People who edit video, run small servers or build test machines fill a computer's M.2 places quickly, while a long graphics slot often stands empty. They need an adapter card that puts four M.2 NVMe drives into one PCIe x16 slot. Many of their computers cannot divide the slot's link between several devices, so the card must work when the host offers one x16 link. Some of these computers are shipped with the card and its drives fitted.

The card follows the PCIe card standard for its edge, latch hook and full-height bracket. The board itself keeps to low-profile height, so that a short bracket can be offered later. Buyers fit and change the drives themselves, on a bench.

We make computer cards, with a board line and a small metal shop. A machined part gets one clamping, and final assembly has no oven for curing glue. We expect to sell 10,000 a year.

| Need | Target or limit |
|---|---|
| Drives | Four, key M, 22 mm wide, 42, 60 or 80 mm long; 0.8 mm board with parts up to 1.5 mm on top and 1.35 mm underneath; 10 g each |
| Speed | Four PCIe lanes per drive at 8 GT/s |
| Supply | Slot only: 12 V at 5.5 A, 3.3 V at 3 A |
| Drive power | 8.25 W each, at 3.3 V |
| Board height | 68.9 mm at most |
| Length behind the bracket's outer face | 200 mm at most |
| Room beside the board | 14.47 mm in front, 2.67 mm behind; slots 20.32 mm apart |
| Mass without drives | 130 g at most |
| Heat | Card's own chips under 100 °C in air at 35 °C |
| Shock in transit, drives fitted | 10 g |
| Changing a drive | One screwdriver, other drives left in place |
| Factory cost without drives | €150 at most |

# The design

**One link in, four links out**

The host gives one x16 link and cannot divide it, so plain wiring from slot to drives is out. The card needs a packet switch chip. It uses 16 + 4 × 4 = 32 lanes; a 48-lane PCIe 3.0 chip, 27 mm square and rated at 8 W, covers that.

Four drives take 4 × 8.25 = 33 W, or 10 A at 3.3 V. The slot offers 3 A at that voltage, so the board converts its 12 V supply. With the switch, fan and converter losses I budget 47 W: 47 / 12 = 3.9 A.

**Finding room for four drives**

An 80 mm drive cannot stand across a 68.9 mm board, so the drives lie along it. The cooler needs about 46 mm of length between them and the bracket.

| Option | Result at the limits |
|---|---|
| Four abreast on one face | 4 × 22 = 88 mm, against 68.9 mm |
| Two by two on one face | 2 × 80 + 46 = 206 mm before any sockets, against 200 mm |
| Second board stacked in front | Keeps the back clear, but adds a board and fast connectors to the cost, and covers the lower drives |
| **Two on each face** | Fits one 173.5 mm board, but exceeds the room behind |
| Passive sink, same footprint | 17 fins 8.9 mm high give 0.016 m²; at an optimistic 8 W/m²K they rise about 62 K of the 65 K allowed, before the chip's own resistance |
| Fan on top of the fins | Chip 2, pad 0.5, base 3 and fan 7.8 leave 1.2 mm for fins |
| **Fan sunk among the fins** | 13.3 mm in all, against 14.47 mm |

Cost and access decide for two drives on each face. The excess behind is for the buyer to accept or refuse; a full card in the next slot still leaves 20.32 − 1.57 − 14.47 = 4.28 mm.

**Bays that do not collide through the board**

The two bays on a face are 25 mm apart, which leaves 3 mm between drives. Each bay has a soldered M3 nut at 42, 60 and 80 mm. If the faces were aligned, opposite nuts would want the same hole, and each is 1.5 mm deep in a 1.57 mm board. The rear bays therefore shift by 3.7 mm along and 3.1 mm across. The 4.1 mm holes are then 4.83 mm apart, with 0.73 mm between their edges.

In front, the drive sits 2.45 mm above the board, so nuts with 0.5 mm flanges pass under it. Behind, I cut the seat to 1.45 mm. Drive parts of 1.35 mm then clear the board by 0.1 mm, so the rear nuts are flush.

A plain brass spacer stands on the nut at the drive's length. One M3 wafer head screw passes through the drive's 3.5 mm notch and the spacer into the nut, and clamps both. A standoff screwed into the nut would need a spanner at each change of length. Each drive is worked from its own face.

A 4 mm screw serves both faces. With a drive fitted it has 1.25 mm of thread in the front nut and 1.5 mm in the rear one. In front, a 5 mm screw would come out 0.18 mm behind the board, where the rear drives have only 0.1 mm. In an empty rear bay the 4 mm screw stands 0.98 mm out in front, within the 1.1 mm under the front drives' parts.

**Taking 8 W out under a low ceiling**

The heat sink is 46 × 50.6 mm and 10 mm high, including its 3 mm base. A round pocket of 40.6 mm takes a 37 mm frameless fan with 1.8 mm all round. The fan blows on the pocket's floor, and air leaves between the fins. Its free flow is 4 CFM, or 1.9 l/s. At half of that the air warms by 8 / (1.2 × 1005 × 0.00094) = 7 K.

Aluminium follows from the mass limit. The base alone weighs 19 g in aluminium and about 62 g in copper, which would take the card from 100 g to over 140 g.

A silicone pad, 24 mm square and 0.5 mm thick, joins sink and chip. At 3 W/mK it costs 8 × 0.0005 / (3 × 0.024²) = 2.3 K.

With no curing oven, I hold the cooler with four sprung push pins instead of glue. They go in from the front, and their 3.8 mm barbs open behind 3.1 mm holes. Four springs at 6 N press with 24 N. Sink and fan weigh less than 40 g, so a 10 g shock pulls with under 4 N. The springs' 3.5 mm bore will not pass back over the barb, so each stays on its pin.

**Holding the card and letting air out**

The standard sets the bracket's outline. Two tabs lie behind the board, with M3 threads in drawn collars, so there are no loose nuts. Between tongue and flange the face has 210 holes of 1.5 mm, about 3.7 cm² of outlet. The webs are 0.97 mm wide, more than the 0.86 mm sheet, which suits punching.

**What is made and what is bought**

| Piece | Material | Process and what it asks |
|---|---|---|
| Board | FR4, eight layers | Etched, laminated, drilled, routed, bevelled; rounded inside corners |
| Bracket | Steel DC01, nickel plated | Progressive die; one bend radius, reliefs beside the tabs |
| Heat sink | Aluminium 6063-T6, black anodised | Extruded, sawn, milled; one profile, every cut from above |
| Thermal pad | Filled silicone | Steel-rule die; flat outline, round corners |
| Pin spring | Spring steel | Coiled; 4.4 mm outside, 6 mm long as fitted |

At 10,000 a year the bracket's die and the sink's extrusion die pay for themselves. Milling the pocket from a simple profile keeps the sink to one clamping.

The switch, thermostat, fan, push pins, header and plug, sockets, nuts, spacers, screws and washers are bought. The sockets are 4.2 mm high in front and 3.2 mm behind.

**From bare board to packed card**

1. Solder the thermostat, rear nuts and rear sockets, then the front sockets, switch, fan header and front nuts.
2. Screw the fan into the sink and stick the pad underneath.
3. Set the cooler on the switch. Push each spring over its pin's barb, then press the pins home diagonally.
4. Lead the fan's wires out between the fins and plug them in.
5. Fit the bracket with two screws, each with a flat and a spring washer.
6. Fit the rear spacers and screws. Pack the front two sets loose.

**Check against the brief**

| Target | Verdict |
|---|---|
| Four drives, three lengths | Nuts at 42, 60 and 80 mm in every bay; the rear drives' 0.1 mm clearance to the board is to be tested, and so is the 0.12 mm between the screw in an empty rear bay and a front drive's parts |
| Four lanes each at 8 GT/s | Lanes provided; signal quality to be tested |
| Slot supply | 3.9 A at 12 V by budget, limit 5.5 A; to be tested |
| 8.25 W per drive | To be tested with four drives at full load |
| Board height | Met as drawn: 68.9 mm, the limit itself, so the outline's tolerance must run downward only |
| Length | Met: 176.6 mm behind the bracket's outer face, limit 200 mm |
| Room in front | Met: 13.3 mm, at the fan, limit 14.47 mm |
| Room behind | Missed: sockets 3.2 mm, drives 3.75 mm, limit 2.67 mm; 0.53 mm remains to a full card in the next slot, where the limits keep 4.28 − 2.67 = 1.61 mm; whether bowed boards can touch is to be checked. Even lying on the board, a drive needs 1.35 + 0.8 + 1.5 = 3.65 mm, so I ask the buyer: may the card exceed this room, or must the rear drives move to a second board in front, which costs more and covers the lower drives? |
| Mass | Not shown yet: about 100 g as drawn, which leaves 30 g for the converter's parts, not drawn; they must be chosen and added |
| Chips under 100 °C | To be tested; 65 K / 8 W allows 8.1 K/W from the switch to air. The converter loses about 47 − 33 − 8 − 1 = 5 W away from the fan, so its chips' cooling is still to be worked out |
| 10 g shock | To be tested. With drives the card weighs 140 g as drawn, so the shock pulls with 14 N. If the bracket held it alone, a centre of mass only 50 mm out would put 14 × 50 / 2 = 350 N·mm on each tab, about 360 MPa and past the steel's yield; the slot and its latch must hold the card against tilting |
| Changing a drive | Met: one screw frees the drive and its spacer, and for a new length the loose spacer is moved by hand to another nut |
| Cost | Not costed; served by the single board, the extruded sink and stock hardware. Prices, the switch chip's first, must be summed against €150 before release |

The weak spots come from my own choices. The rear drives have little air and rely on the case's flow; how much they need at 8.25 W each stays open, and the buyer must be told. The board is about 6 mm longer than a half-length card, so some short cases will refuse it. The fan has two leads and reports no speed, so a thermostat chip on the board's back, behind the switch, cuts the switch's core supply if the fan stops and the switch overheats. All four drives then drop out, and data being written can be lost. A warning to the host before the cut, perhaps from a fan with a speed lead on the header's free way, isn't in the model and must be worked out before release. The trip temperature is to be set by test.

**Rear drives are not settled**

The model that follows still has two drives behind. Release waits for the buyer's answer on the room behind.

design.py (build123d, millimetres) builds the pieces and their assembly, and ends with product, the parts list, where each made piece names the folder of its shop programs. Its other words: bodies: what moves as one, the first standing still; joins: how the copies of a body hold; joints: a tree, each at 0 in the pose drawn; flexible: thin and springy; cables: drawn only; order: each copy with the way it comes from, and how far; show: about six seconds of the product at work; stands: false if it is held, hung or bolted down; mounted: what a wall, door or bench holds; beside: lies by the product; part_of: the larger machine; yearly: how many are made in a year; spec: the ratings, loads, sizes and flows of such a product; tools: tool points with their payload.

FILE: design.py
"""Four-drive M.2 switch card for a PCIe x16 slot."""
from math import cos, radians, sin, tan

from build123d import *


# Card axes: x from the key, y up from the fingers' edge, z out of the board's back toward its component side.
# Board: PCIe CEM low-profile height, x16 edge and retention hook; about 6 longer than a half-length card
BOARD_T, BOARD_H, BOARD_LEFT, BOARD_RIGHT = 1.57, 68.9, -56, 117.5
SHOULDER, EAR_LOW, EAR_RIGHT, BLOCK_LEFT, BLOCK_RIGHT = 12.75, 4.5, -42, -23.8, -15.8
EDGE_LEFT, EDGE_RIGHT, KEY_W, KEY_H, EDGE_CHAMFER = -12.15, 72.15, 1.9, 8.4, 0.5
BEVEL, BEVEL_ANGLE = 1.1, 20
HOOK_LEFT, HOOK_THROAT, HOOK_TIP, HOOK_LOW, HOOK_TOP = 74.9, 81.9, 87.6, 2.95, 7.95
SCREW_X, SCREW_YS, SCREW_HOLE, WASHER_T = -49.65, (9.35, 64.35), 3.2, 0.5
TOOL_HOLES = [(-19.5, 9.6, 3.1), (49.3, 13.9, 2.5), (114.2, 15.7, 3.1), (114.2, 58.2, 3.1)]  # x, y, diameter
END_HOLES, END_HOLE = [(114, 21.4), (114, 65)], 2.5
TEST_HOLES, TEST_HOLE = [(-42.2, 64.5), (-39.7, 64.5)], 1
VENT_D, VENT_X, VENT_PITCH = 0.9, 42.3, 3.78  # plated holes under the drives, row by row
VENT_ROWS = {64.6: "oooooooooooooooooo.",
             60.8: ".ooooooo.oooo.oooo.",
             57.0: "oooooo...oo...oo...",
             53.2: "..oooo...oo...oo...",
             49.5: "...........oooooo..",
             45.2: ".ooooo.ooo.oooooo..",
             42.6: ".ooooo.ooo.oooooo..",
             37.4: ".ooooo.o.o.o..oooo.",
             33.6: ".ooooo...o.o..oo...",
             29.8: ".ooooo...o....oo...",
             26.0: "....oo...o.o.oooo..",
             22.0: ".......ooo.ooooooo.",
             18.2: "............ooooooo"}
VENTS = [(VENT_X + VENT_PITCH * k, y) for y, row in VENT_ROWS.items() for k, mark in enumerate(row) if mark == "o"]

# M.2 key M sockets for modules of 22 x 0.8; a bay's place is the middle of the module's seated edge.
# The rear drives stand 3.75 behind the board: beyond the 2.67 of PCIe CEM, but within the 4.28 that a full card in the next slot leaves.
DRIVE_LENGTHS, DRIVE_W = (42, 60, 80), 22  # M.2 types 2242, 2260 and 2280
FRONT_BAYS, REAR_SHIFT = [(29.6, 57.3), (29.6, 32.3)], (-3.7, -3.1)
REAR_BAYS = [(x + REAR_SHIFT[0], y + REAR_SHIFT[1]) for x, y in FRONT_BAYS]
BAYS = [(x, y, 1) for x, y in FRONT_BAYS] + [(x, y, -1) for x, y in REAR_BAYS]  # 1 in front, -1 behind
FRONT_SEAT = 2.45  # socket H4.2, for drives with parts of 1.5 underneath
REAR_SEAT = 1.45  # socket H3.2, for parts of 1.35 underneath
SOCKET_OVER, SOCKET_BACK, SOCKET_ROOF, SOCKET_FRONT, SLOT_W, SLOT_H = 1.75, -3.1, 2.1, 3.7, 20.15, 1
KEY_RIB_Y, KEY_RIB_W = 6.125, 1.1
PEG_X, PEGS = 1.75, [(-10, 1.1), (10, 1.6)]  # y, hole
CONTACT_Y = {n: (n - 38) * 0.25 for n in range(1, 76) if not 59 <= n <= 66}
CONTACT_W, TAIL_T, TAIL_BACK, TAIL_FRONT, SOLDER_TAB_Y = 0.2, 0.15, -4.1, 4.7, 10.35
# Each bay has a soldered M3 nut at each length. A plain spacer stands on one of them, and one screw through the drive's notch
# and the spacer clamps both, all from the drive's own side.
NUT_D, NUT_L, NUT_HOLE, NUT_FLANGE_D = 4, 1.5, 4.1, 5.6
NUT_FLANGE_H = 0.5  # the rear nuts have no flange, so that they clear the lower drives
SPACER_D, SPACER_HOLE = 5, 3.2
FRONT_SPACER_H = FRONT_SEAT - NUT_FLANGE_H
DRIVE_SCREW_D, DRIVE_SCREW_L, DRIVE_HEAD_D, DRIVE_HEAD_H = 3, 4, 5, 0.7  # for the M.2 notch of 3.5; 5 long would reach the rear drives

# Bracket: PCIe CEM full height. Its own axes: x along the card's z, y as the card's, z outward from its inner face
SHEET_T, BEND_R, BRACKET_FACE, BRACKET_TOP, BRACKET_L = 0.86, 0.5, -59.05, 104.86, 120.02
BRACKET_W, BRACKET_BACK, HEAD_SHIFT, HEAD_W, HEAD_DROP, EAR_DROP = 18.42, -1.27, 2.54, 19.05, 3.94, 4.56
TONGUE_W, TONGUE_DROP, TONGUE_R, KICK_L, KICK_ANGLE = 10.2, 112.75, 1.9, 5.07, 5
FLANGE_L, FLANGE_R, CASE_SLOT_W, CASE_SLOT_OUT, NOTCH_X, NOTCH_W, NOTCH_L = 11.43, 1.9, 4.42, 5.08, 4.7, 3.05, 3.81
TAB_W, TAB_L, TAB_R, RELIEF_W, RELIEF_X, COLLAR_H = 7.95, 13.2, 1.27, 1.5, 1.2, 1
PERF_D, PERF_STEP, PERF_X, PERF_Y, PERF_COLUMNS, PERF_ROWS = 1.5, 1.75, 3.2, -2.5, 7, 60
BRACKET_FRONT, BRACKET_TIP = BRACKET_BACK + BRACKET_W, BRACKET_TOP - BRACKET_L
HEAD_FRONT = BRACKET_FRONT - HEAD_SHIFT
HEAD_BACK = HEAD_FRONT - HEAD_W
TAB_HOLE_Z = BRACKET_FACE + SHEET_T - SCREW_X
PERFORATION = [(PERF_X + PERF_STEP * i, PERF_Y + PERF_STEP * j) for i in range(PERF_COLUMNS) for j in range(i % 2, PERF_ROWS, 2)]

# Switch and its cooler
COOLER_X, COOLER_Y = -2.2, 43.2
CHIP_W, CHIP_H, PAD_W, PAD_T, PAD_R = 27, 2, 24, 0.5, 1  # the springs squeeze the pad by about a tenth
THERMOSTAT_L, THERMOSTAT_W, THERMOSTAT_H, THERMOSTAT_SPAN = 2.9, 1.6, 1.3, 2.8  # on the board's back, behind the switch
SINK_L, BASE_T, SINK_H, FIN_T = 46, 3, 10, 1
FIN_YS, RIB_Y, RIB_W, CORE_W = (15.5, 18.6, 21.7, 24.8), 10.9, 4, 13.6
SINK_W = 2 * FIN_YS[-1] + FIN_T
POCKET_D, CROSS_W, CORNER_X, CORNER_Y, CORNER_R = 40.6, 2.5, 14.2, 16.5, 2.5
CROSS_X = (POCKET_D - CROSS_W) / 2
PIN_PITCH, PIN_HOLE = (39, 44), 3.1
PIN_D, PIN_HEAD_D, PIN_HEAD_H = 2.8, 4.8, 1.5
BARB_D, BARB_W, BARB_L, BARB_SLIT, PRONG_L = 3.8, 2, 1.8, 1.4, 5
SPRING_D, SPRING_WIRE, SPRING_L = 4.4, 0.45, 6  # its outline as fitted, where it presses with 6 N
FAN_D, HUB_D, FAN_H, FAN_FOOT, BLADES, BLADE_LOW, BLADE_T = 37, 21.5, 7.8, 1.2, 7, 2.9, 0.6
FAN_SCREW_R, FAN_LEG_W, FAN_SCREW_D = 15, 4.6, 1.6  # three holes 26 apart
FAN_LEGS = (90, 210, 330)  # the rotor is turned to reach each screw between two blades
FAN_SCREWS = [(FAN_SCREW_R * cos(radians(a)), FAN_SCREW_R * sin(radians(a))) for a in FAN_LEGS]
PIN_PLACES = [(i * PIN_PITCH[0] / 2, j * PIN_PITCH[1] / 2) for j in (-1, 1) for i in (-1, 1)]
SINK_Z = BOARD_T + CHIP_H + PAD_T
FLOOR_Z = SINK_Z + BASE_T

# Fan header and plug: three ways at 2.0 pitch
HEADER_X, HEADER_Y, HEADER_L, HEADER_W, HEADER_H, HEADER_FLOOR, WAY_PITCH = -31.6, 64.4, 10, 5, 6.6, 1.8, 2
PLUG_L, PLUG_W, PLUG_H, LEAD_D = 7.8, 3.4, 6.8, 0.9
CLIP_X, CLIP_Y, CLIP_L, CLIP_W, CLIP_H = -14.3, 7.85, 2.4, 4.4, 2  # on the fan's base, in line with a gap between the fins

STANDING = (Align.CENTER, Align.CENTER, Align.MIN)
HANGING = (Align.CENTER, Align.CENTER, Align.MAX)


def rounded_polygon(corners):
    """A polygon with its corners given as (x, y, corner radius)."""
    with BuildSketch() as shape:
        Polygon(*[c[:2] for c in corners], align=None)
        for x, y, r in corners:
            if r:
                fillet(shape.vertices().sort_by_distance((x, y))[0], r)
    return shape.sketch


def board_outline():
    key, c = KEY_W / 2, EDGE_CHAMFER
    return rounded_polygon([
        (BOARD_LEFT, EAR_LOW, 1.5), (EAR_RIGHT, EAR_LOW, 1.5), (EAR_RIGHT, SHOULDER, 1.5), (BLOCK_LEFT, SHOULDER, 1.5),
        (BLOCK_LEFT, EAR_LOW, 1.5), (BLOCK_RIGHT, EAR_LOW, 1.5), (BLOCK_RIGHT, SHOULDER, 1.7), (EDGE_LEFT, SHOULDER, 1.7),
        (EDGE_LEFT, c, 0), (EDGE_LEFT + c, 0, 0), (-key - c, 0, 0), (-key, c, 0), (-key, KEY_H, 0.9), (key, KEY_H, 0.9),
        (key, c, 0), (key + c, 0, 0), (EDGE_RIGHT - c, 0, 0), (EDGE_RIGHT, c, 0), (EDGE_RIGHT, SHOULDER, 1),
        (HOOK_LEFT, SHOULDER, 1), (HOOK_LEFT, HOOK_LOW, 0.5), (HOOK_TIP - 1.4, HOOK_LOW, 1), (HOOK_TIP, HOOK_LOW + 2.4, 1),
        (HOOK_TIP, HOOK_TOP, 0), (HOOK_THROAT, HOOK_TOP, 1.75), (HOOK_THROAT, SHOULDER, 1.75),
        (BOARD_RIGHT, SHOULDER, 1.5), (BOARD_RIGHT, BOARD_H, 1.5), (BOARD_LEFT, BOARD_H, 1.5)])


def make_board():
    holes = [*TOOL_HOLES, *[(SCREW_X, y, SCREW_HOLE) for y in SCREW_YS], *[(*p, END_HOLE) for p in END_HOLES],
             *[(*p, TEST_HOLE) for p in TEST_HOLES], *[(*p, VENT_D) for p in VENTS],
             *[(COOLER_X + x, COOLER_Y + y, PIN_HOLE) for x, y in PIN_PLACES],
             *[(x + length, y, NUT_HOLE) for x, y, _ in BAYS for length in DRIVE_LENGTHS],
             *[(x + PEG_X, y + side * dy, d) for x, y, side in BAYS for dy, d in PEGS]]
    with BuildPart() as board:
        with BuildSketch():
            add(board_outline())
            for size in {d for _, _, d in holes}:
                with Locations([(x, y) for x, y, d in holes if d == size]):
                    Circle(size / 2, mode=Mode.SUBTRACT)
        extrude(amount=BOARD_T)
        rise = BEVEL * tan(radians(BEVEL_ANGLE))
        with BuildSketch(Plane.YZ.offset(EDGE_LEFT)):  # the bevel leads the fingers into the slot
            Polygon((0, 0), (BEVEL, 0), (0, rise), align=None)
            Polygon((0, BOARD_T), (0, BOARD_T - rise), (BEVEL, BOARD_T), align=None)
        extrude(amount=EDGE_RIGHT - EDGE_LEFT, mode=Mode.SUBTRACT)
    return board.part


def bracket_edges():
    """The front and the back edge of the bracket's face, each from the tongue's tip upward, as (x, y, corner radius)."""
    taper, neck = (BRACKET_W - TONGUE_W) / 2, BRACKET_TOP - TONGUE_DROP
    head, ear = BRACKET_TOP - HEAD_DROP, BRACKET_TOP - EAR_DROP
    front = [(BRACKET_FRONT - taper, BRACKET_TIP, TONGUE_R), (BRACKET_FRONT - taper, neck, 1), (BRACKET_FRONT, neck + taper, 1),
             (BRACKET_FRONT, head, 1), (HEAD_FRONT, head + HEAD_SHIFT, 0.5)]
    back = [(BRACKET_BACK + taper, BRACKET_TIP, TONGUE_R), (BRACKET_BACK + taper, neck, 1), (BRACKET_BACK, neck + taper, 1)]
    for y in SCREW_YS:  # a relief on each side of a tab
        low, high = y - TAB_W / 2, y + TAB_W / 2
        back += [(BRACKET_BACK, low - RELIEF_W, 0.5), (RELIEF_X, low - RELIEF_W, 0.5), (RELIEF_X, low, 0.5), (BEND_R, low, 0),
                 (BEND_R, high, 0), (RELIEF_X, high, 0.5), (RELIEF_X, high + RELIEF_W, 0.5), (BRACKET_BACK, high + RELIEF_W, 0.5)]
    return front, back + [(BRACKET_BACK, ear, 0.5), (HEAD_BACK, ear, 1.5)]


def flange_edge():
    """The flange's rim from its front tip round to the case screw's slot, as (x, distance from the outer face, corner radius)."""
    tip, slot, r = FLANGE_L - SHEET_T, CASE_SLOT_W / 2, CASE_SLOT_W / 2 - 0.01
    return [(HEAD_FRONT, tip, 0.5), (NOTCH_X + NOTCH_W / 2, tip, 0.5), (NOTCH_X + NOTCH_W / 2, tip - NOTCH_L, 1),
            (NOTCH_X - NOTCH_W / 2, tip - NOTCH_L, 1), (NOTCH_X - NOTCH_W / 2, tip, 0.5), (HEAD_BACK, tip, FLANGE_R),
            (HEAD_BACK, CASE_SLOT_OUT + slot, 0.5), (BRACKET_BACK + slot, CASE_SLOT_OUT + slot, r),
            (BRACKET_BACK + slot, CASE_SLOT_OUT - slot, r), (HEAD_BACK, CASE_SLOT_OUT - slot, 0.5)]


def make_bracket():
    front, back = bracket_edges()
    t, r, kick = SHEET_T, BEND_R, radians(KICK_ANGLE)
    root, knee, lean = BRACKET_TOP - r, BRACKET_TIP + KICK_L, (-cos(kick), -sin(kick))
    tip = (knee + KICK_L * lean[0], KICK_L * lean[1])
    with BuildPart() as bracket:
        with BuildSketch(Plane.YZ.offset(HEAD_BACK)):  # side view: kicked tongue, face, bend to the flange
            add(rounded_polygon([(*tip, 0), (knee, 0, r), (BRACKET_TOP + t, 0, r + t), (BRACKET_TOP + t, t + r, 0), (root + r, t + r, 0),
                                 (BRACKET_TOP, t, r - 0.001), (knee - t * tan(kick / 2), t, r + t), (tip[0] - t * sin(kick), tip[1] + t * cos(kick), 0)]))
        extrude(amount=BRACKET_FRONT - HEAD_BACK)
        with BuildSketch():
            add(rounded_polygon([*front, (HEAD_FRONT, BRACKET_TOP + t, 0), (HEAD_BACK, BRACKET_TOP + t, 0), *back[::-1]]))
        extrude(amount=t + r, both=True, mode=Mode.INTERSECT)
        with BuildSketch(Plane.XZ.offset(-BRACKET_TOP - t)):  # flange
            with Locations((0, t)):
                add(rounded_polygon([(HEAD_FRONT, r, 0), *flange_edge(), (HEAD_BACK, r, 0)]))
        extrude(amount=t)
        for y in SCREW_YS:  # tabs behind the board, with drawn M3 collars
            with BuildSketch(Plane.XZ.offset(-y)):
                with Locations((r, -r)):
                    Circle(r + t)
                    Circle(r, mode=Mode.SUBTRACT)
                    Rectangle(r + t, r + t, align=(Align.MAX, Align.MIN), mode=Mode.INTERSECT)
            extrude(amount=TAB_W / 2, both=True)
            with BuildSketch(Plane.YZ):
                add(rounded_polygon([(y - TAB_W / 2, t - TAB_L, TAB_R), (y + TAB_W / 2, t - TAB_L, TAB_R), (y + TAB_W / 2, -r, 0), (y - TAB_W / 2, -r, 0)]))
            extrude(amount=-t)
            with Locations(Plane.YZ * Pos(y, TAB_HOLE_Z)):
                Cylinder((3 + t) / 2, t + COLLAR_H, align=HANGING)
                Hole(3 / 2, t + COLLAR_H)
        with Locations(PERFORATION):
            Hole(PERF_D / 2, t)
    return bracket.part


def sink_section():
    with BuildSketch() as section:
        foot = (Align.CENTER, Align.MIN)
        Rectangle(SINK_W, BASE_T, align=foot)
        for y, w in [(0, CORE_W), (RIB_Y, RIB_W), *[(y, FIN_T) for y in FIN_YS]]:
            with Locations((y, 0), (-y, 0)):
                Rectangle(w, SINK_H, align=foot)
        fillet([v for v in section.vertices() if v.Y > 0], 0.4)
    return section.sketch


def make_heat_sink():
    with BuildPart() as sink:
        with BuildSketch(Plane.YZ):
            add(sink_section())
        extrude(amount=SINK_L / 2, both=True)
        with BuildSketch(Plane.XY.offset(BASE_T)):
            Circle(POCKET_D / 2)  # fan pocket
            with GridLocations(2 * CROSS_X, 0, 2, 1):  # cross cuts
                Rectangle(CROSS_W, SINK_W)
            with GridLocations(2 * CORNER_X + SINK_L, 2 * CORNER_Y + SINK_W, 2, 2):  # room for the push pins
                RectangleRounded(SINK_L, SINK_W, CORNER_R)
        extrude(amount=SINK_H, mode=Mode.SUBTRACT)
        with Locations(PIN_PLACES):
            Hole(PIN_HOLE / 2)
        with Locations(FAN_SCREWS):
            Hole(FAN_SCREW_D / 2)
    return sink.part


def make_thermal_pad():
    with BuildPart() as pad:
        with BuildSketch():
            RectangleRounded(PAD_W, PAD_W, PAD_R)
        extrude(amount=PAD_T)
    return pad.part


def make_pin_spring():
    with BuildPart() as spring:
        Cylinder(SPRING_D / 2, SPRING_L, align=STANDING)
        Hole(SPRING_D / 2 - SPRING_WIRE)
    return spring.part


def make_push_pin():
    """Its origin is where the barb bears on the board's back."""
    neck = FLOOR_Z + SPRING_L
    with BuildPart() as pin:
        with BuildSketch(Plane.XZ):
            add(rounded_polygon([(0, -BARB_L, 0), (1, -BARB_L, 0), (BARB_D / 2, -0.4, 0), (BARB_D / 2, 0, 0), (PIN_D / 2, 0, 0), (PIN_D / 2, neck, 0),
                                 (PIN_HEAD_D / 2, neck, 0), (PIN_HEAD_D / 2, neck + PIN_HEAD_H, 0.5), (0, neck + PIN_HEAD_H, 0)]))
        revolve(axis=Axis.Z)
        Box(BARB_SLIT, BARB_D, 2 * PRONG_L, mode=Mode.SUBTRACT)
        with GridLocations(0, BARB_W + BARB_D, 1, 2):  # flats let the closed barb through its hole
            Box(BARB_D, BARB_D, BARB_L, align=HANGING, mode=Mode.SUBTRACT)
    return pin.part


def make_switch():
    with BuildPart() as chip:
        Box(CHIP_W, CHIP_W, CHIP_H / 2, align=STANDING)
        Box(PAD_W + 1, PAD_W + 1, CHIP_H, align=STANDING)  # lid
    return chip.part


def make_thermostat():
    with BuildPart() as thermostat:
        Box(THERMOSTAT_L, THERMOSTAT_W, THERMOSTAT_H, align=STANDING)
        with GridLocations(1.9, 0, 2, 1):  # solder tails, two on one side and three on the other
            Box(0.4, THERMOSTAT_SPAN, 0.2, align=STANDING)
        Box(0.4, THERMOSTAT_SPAN / 2, 0.2, align=(Align.CENTER, Align.MIN, Align.MIN))
    return thermostat.part


def make_fan_base():
    with BuildPart() as base:
        with BuildSketch():
            Circle(HUB_D / 2)
            for angle in FAN_LEGS:
                with PolarLocations(FAN_SCREW_R / 2, 1, angle):
                    SlotCenterToCenter(FAN_SCREW_R, FAN_LEG_W)
            with Locations(FAN_SCREWS):
                Circle(FAN_SCREW_D / 2 + 0.1, mode=Mode.SUBTRACT)
            with Locations((CLIP_X, CLIP_Y + CLIP_W / 2)):  # arm beside the leads
                Rectangle(-CLIP_X, FAN_FOOT, align=(Align.MIN, Align.MAX))
        extrude(amount=FAN_FOOT)
        with Locations((CLIP_X, CLIP_Y)):  # its clip grips them and keeps them down, clear of the blades
            Box(CLIP_L, CLIP_W, CLIP_H, align=STANDING)
            Box(CLIP_L, 2 * LEAD_D, (FAN_FOOT + LEAD_D) / 2, align=STANDING, mode=Mode.SUBTRACT)
        Cylinder(HUB_D / 2 - 0.5, BLADE_LOW - 0.7, align=STANDING)  # driver board under the stator
    return base.part


def make_fan_rotor():
    high = FAN_H - 0.5
    with BuildPart() as blade:
        for radius, back, ahead in ((HUB_D / 2 - 1, -2.8, 2.4), (FAN_D / 2, -4.8, 6.4)):  # root and tip sections
            with BuildSketch(Plane.YZ.offset(radius)):
                with BuildLine():
                    ThreePointArc((back, BLADE_LOW), (0, high - 1.9), (ahead, high - BLADE_T))
                    Line((ahead, high - BLADE_T), (ahead, high))
                    ThreePointArc((ahead, high), (0, high - 1.9 + BLADE_T), (back, BLADE_LOW + BLADE_T))
                    Line((back, BLADE_LOW + BLADE_T), (back, BLADE_LOW))
                make_face()
        loft()
        Cylinder(FAN_D / 2, FAN_H, align=STANDING, mode=Mode.INTERSECT)
    with BuildPart() as rotor:
        with Locations((0, 0, FAN_H)):
            Cylinder(HUB_D / 2, FAN_H - BLADE_LOW + 0.4, align=HANGING)
        fillet(rotor.edges().group_by(Axis.Z)[-1], 0.4)
        with PolarLocations(0, BLADES, 90 + 180 / BLADES):
            add(blade.part)
        with Locations((0, 0, FAN_H)):  # three dimples and a square recess in the hub
            with GridLocations(0, 5.2, 1, 3):
                Cone(0.7, 1.4, 0.5, align=HANGING, mode=Mode.SUBTRACT)
            with Locations((8, -0.6)):
                Box(2.2, 2.2, 0.3, align=HANGING, mode=Mode.SUBTRACT)
    return rotor.part


def contact_row(odd):
    """Planes across one row of a socket's contacts, each on a contact's flank."""
    return [Plane.XZ.offset(-y - CONTACT_W / 2) for n, y in CONTACT_Y.items() if n % 2 == odd]

def make_socket_contacts(seat):
    """The drive's pads are gripped between an upper and a lower row; each row has its own solder tails."""
    top = seat + SLOT_H
    with BuildPart() as contacts:
        with BuildSketch(*contact_row(1)):
            Polygon((TAIL_BACK, 0), (SOCKET_BACK, 0), (SOCKET_BACK, 1), (SOCKET_BACK - 0.3, 1), (SOCKET_BACK - 0.3, TAIL_T), (TAIL_BACK, TAIL_T), align=None)
            Polygon((0, top), (1.2, top - 0.3), (1.6, top), align=None)
        extrude(amount=CONTACT_W)
        with BuildSketch(*contact_row(0)):
            Polygon((SOCKET_FRONT, 0), (TAIL_FRONT, 0), (TAIL_FRONT, TAIL_T), (SOCKET_FRONT + 0.3, TAIL_T), (SOCKET_FRONT + 0.3, seat - 0.2),
                    (SOCKET_ROOF, seat), (1, seat - 0.3), (SOCKET_FRONT, seat - 0.3), align=None)
        extrude(amount=CONTACT_W)
        with Locations((SOCKET_BACK, 0)), GridLocations(0, 2 * SOLDER_TAB_Y, 1, 2):  # a solder tab at each end holds the housing down
            Box(SOCKET_BACK - TAIL_BACK, 0.8, 2 * TAIL_T, align=(Align.MAX, Align.CENTER, Align.MIN))
    return contacts.part

def make_socket(seat):
    high = seat + SOCKET_OVER
    with BuildPart() as socket:
        with BuildSketch(Plane.XZ):
            add(rounded_polygon([(SOCKET_BACK, 0, 0), (SOCKET_FRONT, 0, 0), (SOCKET_FRONT, high, 1.4), (SOCKET_BACK, high, 0.2)]))
        extrude(amount=DRIVE_W / 2, both=True)
        with BuildSketch(Plane.XZ):  # card slot, open above its mouth so that the drive can enter at a tilt
            Polygon((0, seat - 0.3), (SOCKET_FRONT, seat - 0.3), (SOCKET_FRONT, high), (SOCKET_ROOF, high),
                    (SOCKET_ROOF - 0.4, seat + SLOT_H), (0, seat + SLOT_H), align=None)
        extrude(amount=SLOT_W / 2, both=True, mode=Mode.SUBTRACT)
        with Locations((0, KEY_RIB_Y)):
            Box(SOCKET_FRONT - 0.4, KEY_RIB_W, seat + SLOT_H, align=(Align.MIN, Align.CENTER, Align.MIN))
        for y, hole in PEGS:
            with Locations((PEG_X, y)):
                Cylinder(hole / 2 - 0.05, 0.7, align=HANGING)
    return socket.part


def make_bay_nut(flanged):
    with BuildPart() as nut:
        Cylinder(NUT_D / 2, NUT_L, align=HANGING)
        if flanged:
            Cylinder(NUT_FLANGE_D / 2, NUT_FLANGE_H, align=STANDING)
        Hole(DRIVE_SCREW_D / 2)
    return nut.part


def make_spacer(height):
    with BuildPart() as spacer:
        Cylinder(SPACER_D / 2, height, align=STANDING)
        Hole(SPACER_HOLE / 2)
    return spacer.part


def make_fan_header():
    with BuildPart() as header:
        Box(HEADER_L, HEADER_W, HEADER_H, align=STANDING)
        with Locations((0, 0, HEADER_FLOOR)):
            Box(PLUG_L + 0.1, PLUG_W + 0.1, HEADER_H, align=STANDING, mode=Mode.SUBTRACT)
        with Locations((0, -HEADER_W / 2)), GridLocations(WAY_PITCH, 0, 3, 1):  # solder tails
            Box(0.5, 4, 0.4, align=STANDING)
    return header.part


def make_fan_plug():
    with BuildPart() as plug:
        Box(PLUG_L, PLUG_W, PLUG_H, align=STANDING)
        with Locations((0, 0, PLUG_H)):
            Box(PLUG_L + 1, PLUG_W + 0.8, 0.8, align=HANGING)  # grip
            with GridLocations(WAY_PITCH, 0, 3, 1):
                Box(1.3, 1.6, 2, align=HANGING, mode=Mode.SUBTRACT)
    return plug.part


def make_screw(d, length, head_d, head_h):
    """Cross-recessed pan or wafer head screw."""
    with BuildPart() as screw:
        Cylinder(head_d / 2, head_h, align=STANDING)
        fillet(screw.edges().group_by(Axis.Z)[-1], head_h / 2)
        Cylinder(d / 2, length, align=HANGING)
        with BuildSketch(Plane.XY.offset(head_h)):
            Rectangle(d, d / 4)
            Rectangle(d / 4, d)
        extrude(amount=-0.6 * head_h, mode=Mode.SUBTRACT)
    return screw.part


def make_washer():
    with BuildPart() as washer:
        Cylinder(7 / 2, WASHER_T, align=STANDING)
        Hole(SCREW_HOLE / 2)
    return washer.part


CARD = Location((0, 0, -BRACKET_TIP), (90, 0, 0))
COOLER = CARD * Pos(COOLER_X, COOLER_Y)
HEADER = CARD * Pos(HEADER_X, HEADER_Y, BOARD_T)
FRONT_SOCKETS = [CARD * Pos(x, y, BOARD_T) for x, y in FRONT_BAYS]
REAR_SOCKETS = [CARD * Location((x, y, 0), (180, 0, 0)) for x, y in REAR_BAYS]
REAR_SPACERS = [place * Pos(DRIVE_LENGTHS[-1], 0) for place in REAR_SOCKETS]
FRONT_SPACERS = [Location((x, -25, FRONT_SPACER_H + DRIVE_HEAD_H), (180, 0, 0)) for x in (100, 110)]
DRIVE_SCREWS = [*[place * Pos(0, 0, FRONT_SPACER_H) for place in FRONT_SPACERS],
                *[place * Pos(0, 0, REAR_SEAT) for place in REAR_SPACERS]]

if __name__ == "__main__":
    socket, contacts = make_socket(FRONT_SEAT), make_socket_contacts(FRONT_SEAT)
    rear_socket, rear_contacts = make_socket(REAR_SEAT), make_socket_contacts(REAR_SEAT)
    nut, rear_nut = make_bay_nut(flanged=True), make_bay_nut(flanged=False)
    spacer, rear_spacer = make_spacer(FRONT_SPACER_H), make_spacer(REAR_SEAT)
    pin, spring, washer = make_push_pin(), make_pin_spring(), make_washer()
    bracket_screw, fan_screw = make_screw(3, 5, 5.6, 2.4), make_screw(FAN_SCREW_D, 4, 3.2, 1.3)
    drive_screw = make_screw(DRIVE_SCREW_D, DRIVE_SCREW_L, DRIVE_HEAD_D, DRIVE_HEAD_H)
    assembly = Compound(children=[
        CARD * make_board(),  # Board-1
        CARD * Location((BRACKET_FACE + SHEET_T, 0, 0), (0, -90, 0)) * make_bracket(),  # Bracket-1
        *[CARD * Pos(SCREW_X, y, BOARD_T) * washer for y in SCREW_YS],  # Washer
        *[CARD * Pos(SCREW_X, y, BOARD_T + WASHER_T) * washer for y in SCREW_YS],  # Spring washer
        *[CARD * Pos(SCREW_X, y, BOARD_T + 2 * WASHER_T) * bracket_screw for y in SCREW_YS],  # Bracket screw
        *[place * socket for place in FRONT_SOCKETS],  # Socket
        *[place * contacts for place in FRONT_SOCKETS],  # Socket contacts
        *[place * rear_socket for place in REAR_SOCKETS],  # Rear socket
        *[place * rear_contacts for place in REAR_SOCKETS],  # Rear socket contacts
        *[place * Pos(length, 0) * nut for place in FRONT_SOCKETS for length in DRIVE_LENGTHS],  # Bay nut
        *[place * Pos(length, 0) * rear_nut for place in REAR_SOCKETS for length in DRIVE_LENGTHS],  # Rear bay nut
        *[place * spacer for place in FRONT_SPACERS],  # Spacer
        *[place * rear_spacer for place in REAR_SPACERS],  # Rear spacer
        *[place * drive_screw for place in DRIVE_SCREWS],  # Drive screw
        COOLER * Pos(0, 0, BOARD_T) * make_switch(),  # Switch-1
        COOLER * Location((0, 0, 0), (180, 0, 0)) * make_thermostat(),  # Thermostat-1
        COOLER * Pos(0, 0, SINK_Z - PAD_T) * make_thermal_pad(),  # Thermal pad-1
        COOLER * Pos(0, 0, SINK_Z) * make_heat_sink(),  # Heat sink-1
        *[COOLER * Pos(x, y, FLOOR_Z) * spring for x, y in PIN_PLACES],  # Pin spring
        *[COOLER * Pos(x, y) * pin for x, y in PIN_PLACES],  # Push pin
        COOLER * Pos(0, 0, FLOOR_Z) * make_fan_base(),  # Fan base-1
        COOLER * Pos(0, 0, FLOOR_Z) * make_fan_rotor(),  # Fan rotor-1
        *[COOLER * Pos(x, y, FLOOR_Z + FAN_FOOT) * fan_screw for x, y in FAN_SCREWS],  # Fan screw
        HEADER * make_fan_header(),  # Fan header-1
        HEADER * Pos(0, 0, HEADER_FLOOR) * make_fan_plug(),  # Fan plug-1
    ])


def point(place, x, y, z):
    return list((place * Pos(x, y, z)).position)


def copies(name, count):
    return [f"{name}-{n + 1}" for n in range(count)]


def thread(d, pitch, start, end, male=False):
    return {"male": male, "d": d, "pitch": pitch, "from": [0, 0, start], "to": [0, 0, end]}


def spacer_piece(height, grams):
    return {"bought": f"round spacer {SPACER_D:g} x {SPACER_HOLE:g}, {height:g} high", "material": "brass", "finish": "brass", "grams": grams}


def fan_lead(way, shift, colour):
    """From the motor along the pocket's floor, through the clip and out between the fins; then in a slack loop to one way of the plug."""
    gap, low = CLIP_Y + LEAD_D / 2 - shift, FLOOR_Z + FAN_FOOT / 2
    return {"d": LEAD_D, "finish": colour, "through": [
        ["card", point(COOLER, -6, gap, low), [-1, 0, 0]],
        ["card", point(COOLER, -SINK_L / 2, gap, low), [-1, 0, 0]],
        ["card", point(CARD, -34, 49.2 - shift / 2, 10.5 + shift), [-1, 0, 0]],
        ["card", point(CARD, -40.3, 54, 12 + shift), [0, 0, 1]],
        ["card", point(HEADER, way * WAY_PITCH - 1.5, -1, 11.2 + shift / 2), [1, 0, 0.6]],
        ["card", point(HEADER, way * WAY_PITCH, 0, HEADER_FLOOR + PLUG_H - 2), [0, 1, 0]]]}


FAN = "frameless fan 37 x 8, 12 V 1 W, 4 CFM 40 Pa"
SOCKET, REAR_SOCKET = (f"M.2 socket key M, 67 contacts, {seat + SOCKET_OVER:g} high" for seat in (FRONT_SEAT, REAR_SEAT))
FRONT, BACK = [0, -1, 0], [0, 1, 0]
product = {
    "name": "Four-drive M.2 switch card, PCIe x16",
    "yearly": 10000,
    "pieces": {
        "Board": {"folder": "board", "material": "FR4", "finish": "#23905a plastic"},
        "Bracket": {"folder": "bracket", "material": "steel DC01", "finish": "nickel"},
        "Heat sink": {"folder": "heat_sink", "material": "aluminium 6063-T6", "finish": "black anodised"},
        "Thermal pad": {"folder": "thermal_pad", "material": "silicone", "finish": "grey rubber"},  # ceramic-filled, 3 W/mK
        "Pin spring": {"folder": "pin_spring", "material": "spring steel", "finish": "blackened steel"},
        "Push pin": {"bought": "heat sink push pin for 3.1 holes, 13 long", "material": "PA6", "finish": "black plastic", "grams": 0.15, "flexible": True},
        "Switch": {"bought": "PCIe 3.0 switch chip, 48 lanes, BGA 27 x 27, 8 W", "finish": "nickel", "grams": 5},
        "Thermostat": {"bought": "thermostat chip SOT-23-5, trip temperature set by a resistor", "finish": "black plastic", "grams": 0.02},
        "Fan base": {"bought": FAN, "material": "PBT-GF30", "finish": "black plastic", "grams": 4},
        "Fan rotor": {"bought": FAN, "material": "PBT-GF30", "finish": "#303034 plastic", "grams": 5},
        "Fan screw": {"bought": "ISO7045 M1.6x4", "finish": "blackened steel"},  # with a locking patch
        "Fan header": {"bought": "wire-to-board header 2.0 mm, 3 ways, for reflow", "material": "LCP", "finish": "white plastic", "grams": 0.3},
        "Fan plug": {"bought": "wire-to-board plug 2.0 mm, 3 ways", "material": "PA6", "finish": "white plastic", "grams": 0.2},
        "Socket": {"bought": SOCKET, "material": "LCP", "finish": "#3c3c46 plastic", "grams": 0.7},
        "Socket contacts": {"bought": SOCKET, "material": "phosphor bronze", "finish": "gold", "grams": 0.12},
        "Rear socket": {"bought": REAR_SOCKET, "material": "LCP", "finish": "#3c3c46 plastic", "grams": 0.5},
        "Rear socket contacts": {"bought": REAR_SOCKET, "material": "phosphor bronze", "finish": "gold", "grams": 0.1},
        "Bay nut": {"bought": "surface-mount nut M3, flange 5.6 x 0.5", "material": "brass", "finish": "brass", "grams": 0.15,
                    "threads": [thread(DRIVE_SCREW_D, 0.5, NUT_FLANGE_H, -NUT_L)]},
        "Rear bay nut": {"bought": "solder-in knurled nut M3, 4 x 1.5", "material": "brass", "finish": "brass", "grams": 0.08,
                         "threads": [thread(DRIVE_SCREW_D, 0.5, 0, -NUT_L)]},
        "Spacer": spacer_piece(FRONT_SPACER_H, 0.19),
        "Rear spacer": spacer_piece(REAR_SEAT, 0.14),
        "Drive screw": {"bought": "M.2 wafer head screw M3 x 4", "material": "steel", "finish": "nickel", "grams": 0.3,
                        "threads": [thread(DRIVE_SCREW_D, 0.5, 0, -DRIVE_SCREW_L, male=True)]},
        "Bracket screw": {"bought": "ISO7045 M3x5", "finish": "nickel"},
        "Washer": {"bought": "ISO7089 M3", "finish": "nickel"},
        "Spring washer": {"bought": "DIN137 M3", "finish": "nickel"},  # pressed flat under the head
    },
    "bodies": {"card": ["Board-1"], "rotor": ["Fan rotor-1"]},
    "joins": [*[[copy, "Board-1", "solder"] for copy in ["Switch-1", "Thermostat-1", "Fan header-1", *copies("Socket contacts", 2), *copies("Rear socket contacts", 2),
                                                         *copies("Bay nut", 6), *copies("Rear bay nut", 6)]],
              *[[copy, "Board-1", "snap"] for copy in copies("Push pin", 4)],
              ["Thermal pad-1", "Heat sink-1", "glue"],  # it sticks by its own tack
              ["Fan plug-1", "Fan header-1", "press"]],  # its contacts grip the pins, and it pulls out by hand
    "joints": [{"name": "fan", "type": "hinge", "on": "card", "moves": "rotor", "at": point(COOLER, 0, 0, FLOOR_Z), "axis": FRONT}],
    "cables": [fan_lead(-1, LEAD_D, "red plastic"), fan_lead(0, 0, "black plastic")],
    "order": [
        {"put": ["Board-1"]},
        {"put": ["Thermostat-1", *copies("Rear bay nut", 6)], "from": BACK, "travel": 10},
        *[{"put": [f"{name}-{n}", f"{name} contacts-{n}"], "from": way, "travel": 10} for name, way in (("Rear socket", BACK), ("Socket", FRONT)) for n in (1, 2)],
        {"put": ["Switch-1", "Fan header-1", *copies("Bay nut", 6)], "from": FRONT, "travel": 10},
        {"group": "cooler", "steps": [
            {"put": ["Heat sink-1"]},
            {"put": ["Fan base-1", "Fan rotor-1"], "from": FRONT, "travel": 15},
            {"put": copies("Fan screw", 3), "from": FRONT, "travel": 15},
            {"put": ["Thermal pad-1"], "from": BACK, "travel": 10}]},
        {"put": ["@cooler"], "from": FRONT, "travel": 20},
        *[step for n in (1, 4, 2, 3) for step in (  # each spring is pushed over its pin's barb first, which keeps it captive
            {"group": f"sprung pin {n}", "steps": [{"put": [f"Push pin-{n}"]}, {"put": [f"Pin spring-{n}"], "from": BACK, "travel": 20}]},
            {"put": [f"@sprung pin {n}"], "from": FRONT, "travel": 25})],
        {"put": ["Fan plug-1"], "from": FRONT, "travel": 15},
        {"put": ["Bracket-1"], "from": BACK, "travel": 25},
        {"put": copies("Washer", 2), "from": FRONT, "travel": 10},
        {"put": copies("Spring washer", 2), "from": FRONT, "travel": 10},
        {"put": copies("Bracket screw", 2), "from": FRONT, "travel": 15},
        {"put": copies("Rear spacer", 2), "from": BACK, "travel": 10},
        {"put": ["Drive screw-3", "Drive screw-4"], "from": BACK, "travel": 10},
        {"put": copies("Drive screw", 2), "from": [0, 0, 1], "travel": 10},
        {"put": copies("Spacer", 2), "from": [0, 0, 1], "travel": 10}],
    "beside": [*copies("Spacer", 2), *copies("Drive screw", 2)],
    "show": [{"light": True, "seconds": 1}, {"move": {"fan": 2160}, "seconds": 5, "steady": True}],
    "stands": False, "mounted": ["Bracket-1"], "part_of": "computer",  # the slot and its latch hold the board as well
    "spec": {"mates": [["Board-1", "PCIe card"], ["Bracket-1", "PCIe bracket"], ["Socket-1", "M.2 socket key M"]],
             "swap": {"pull": [0, 0, 1], "grip": "Bracket-1", "tools": True},  # power off, case screw out, slot's latch pressed
             "air": {"in": FRONT, "watts": 8, "rise": 15},  # the fan cools the switch; drives and converters rely on the case's air
             "volts": 12, "watts": 47, "grams": 100},  # watts with four drives of 8.25, grams without them
}
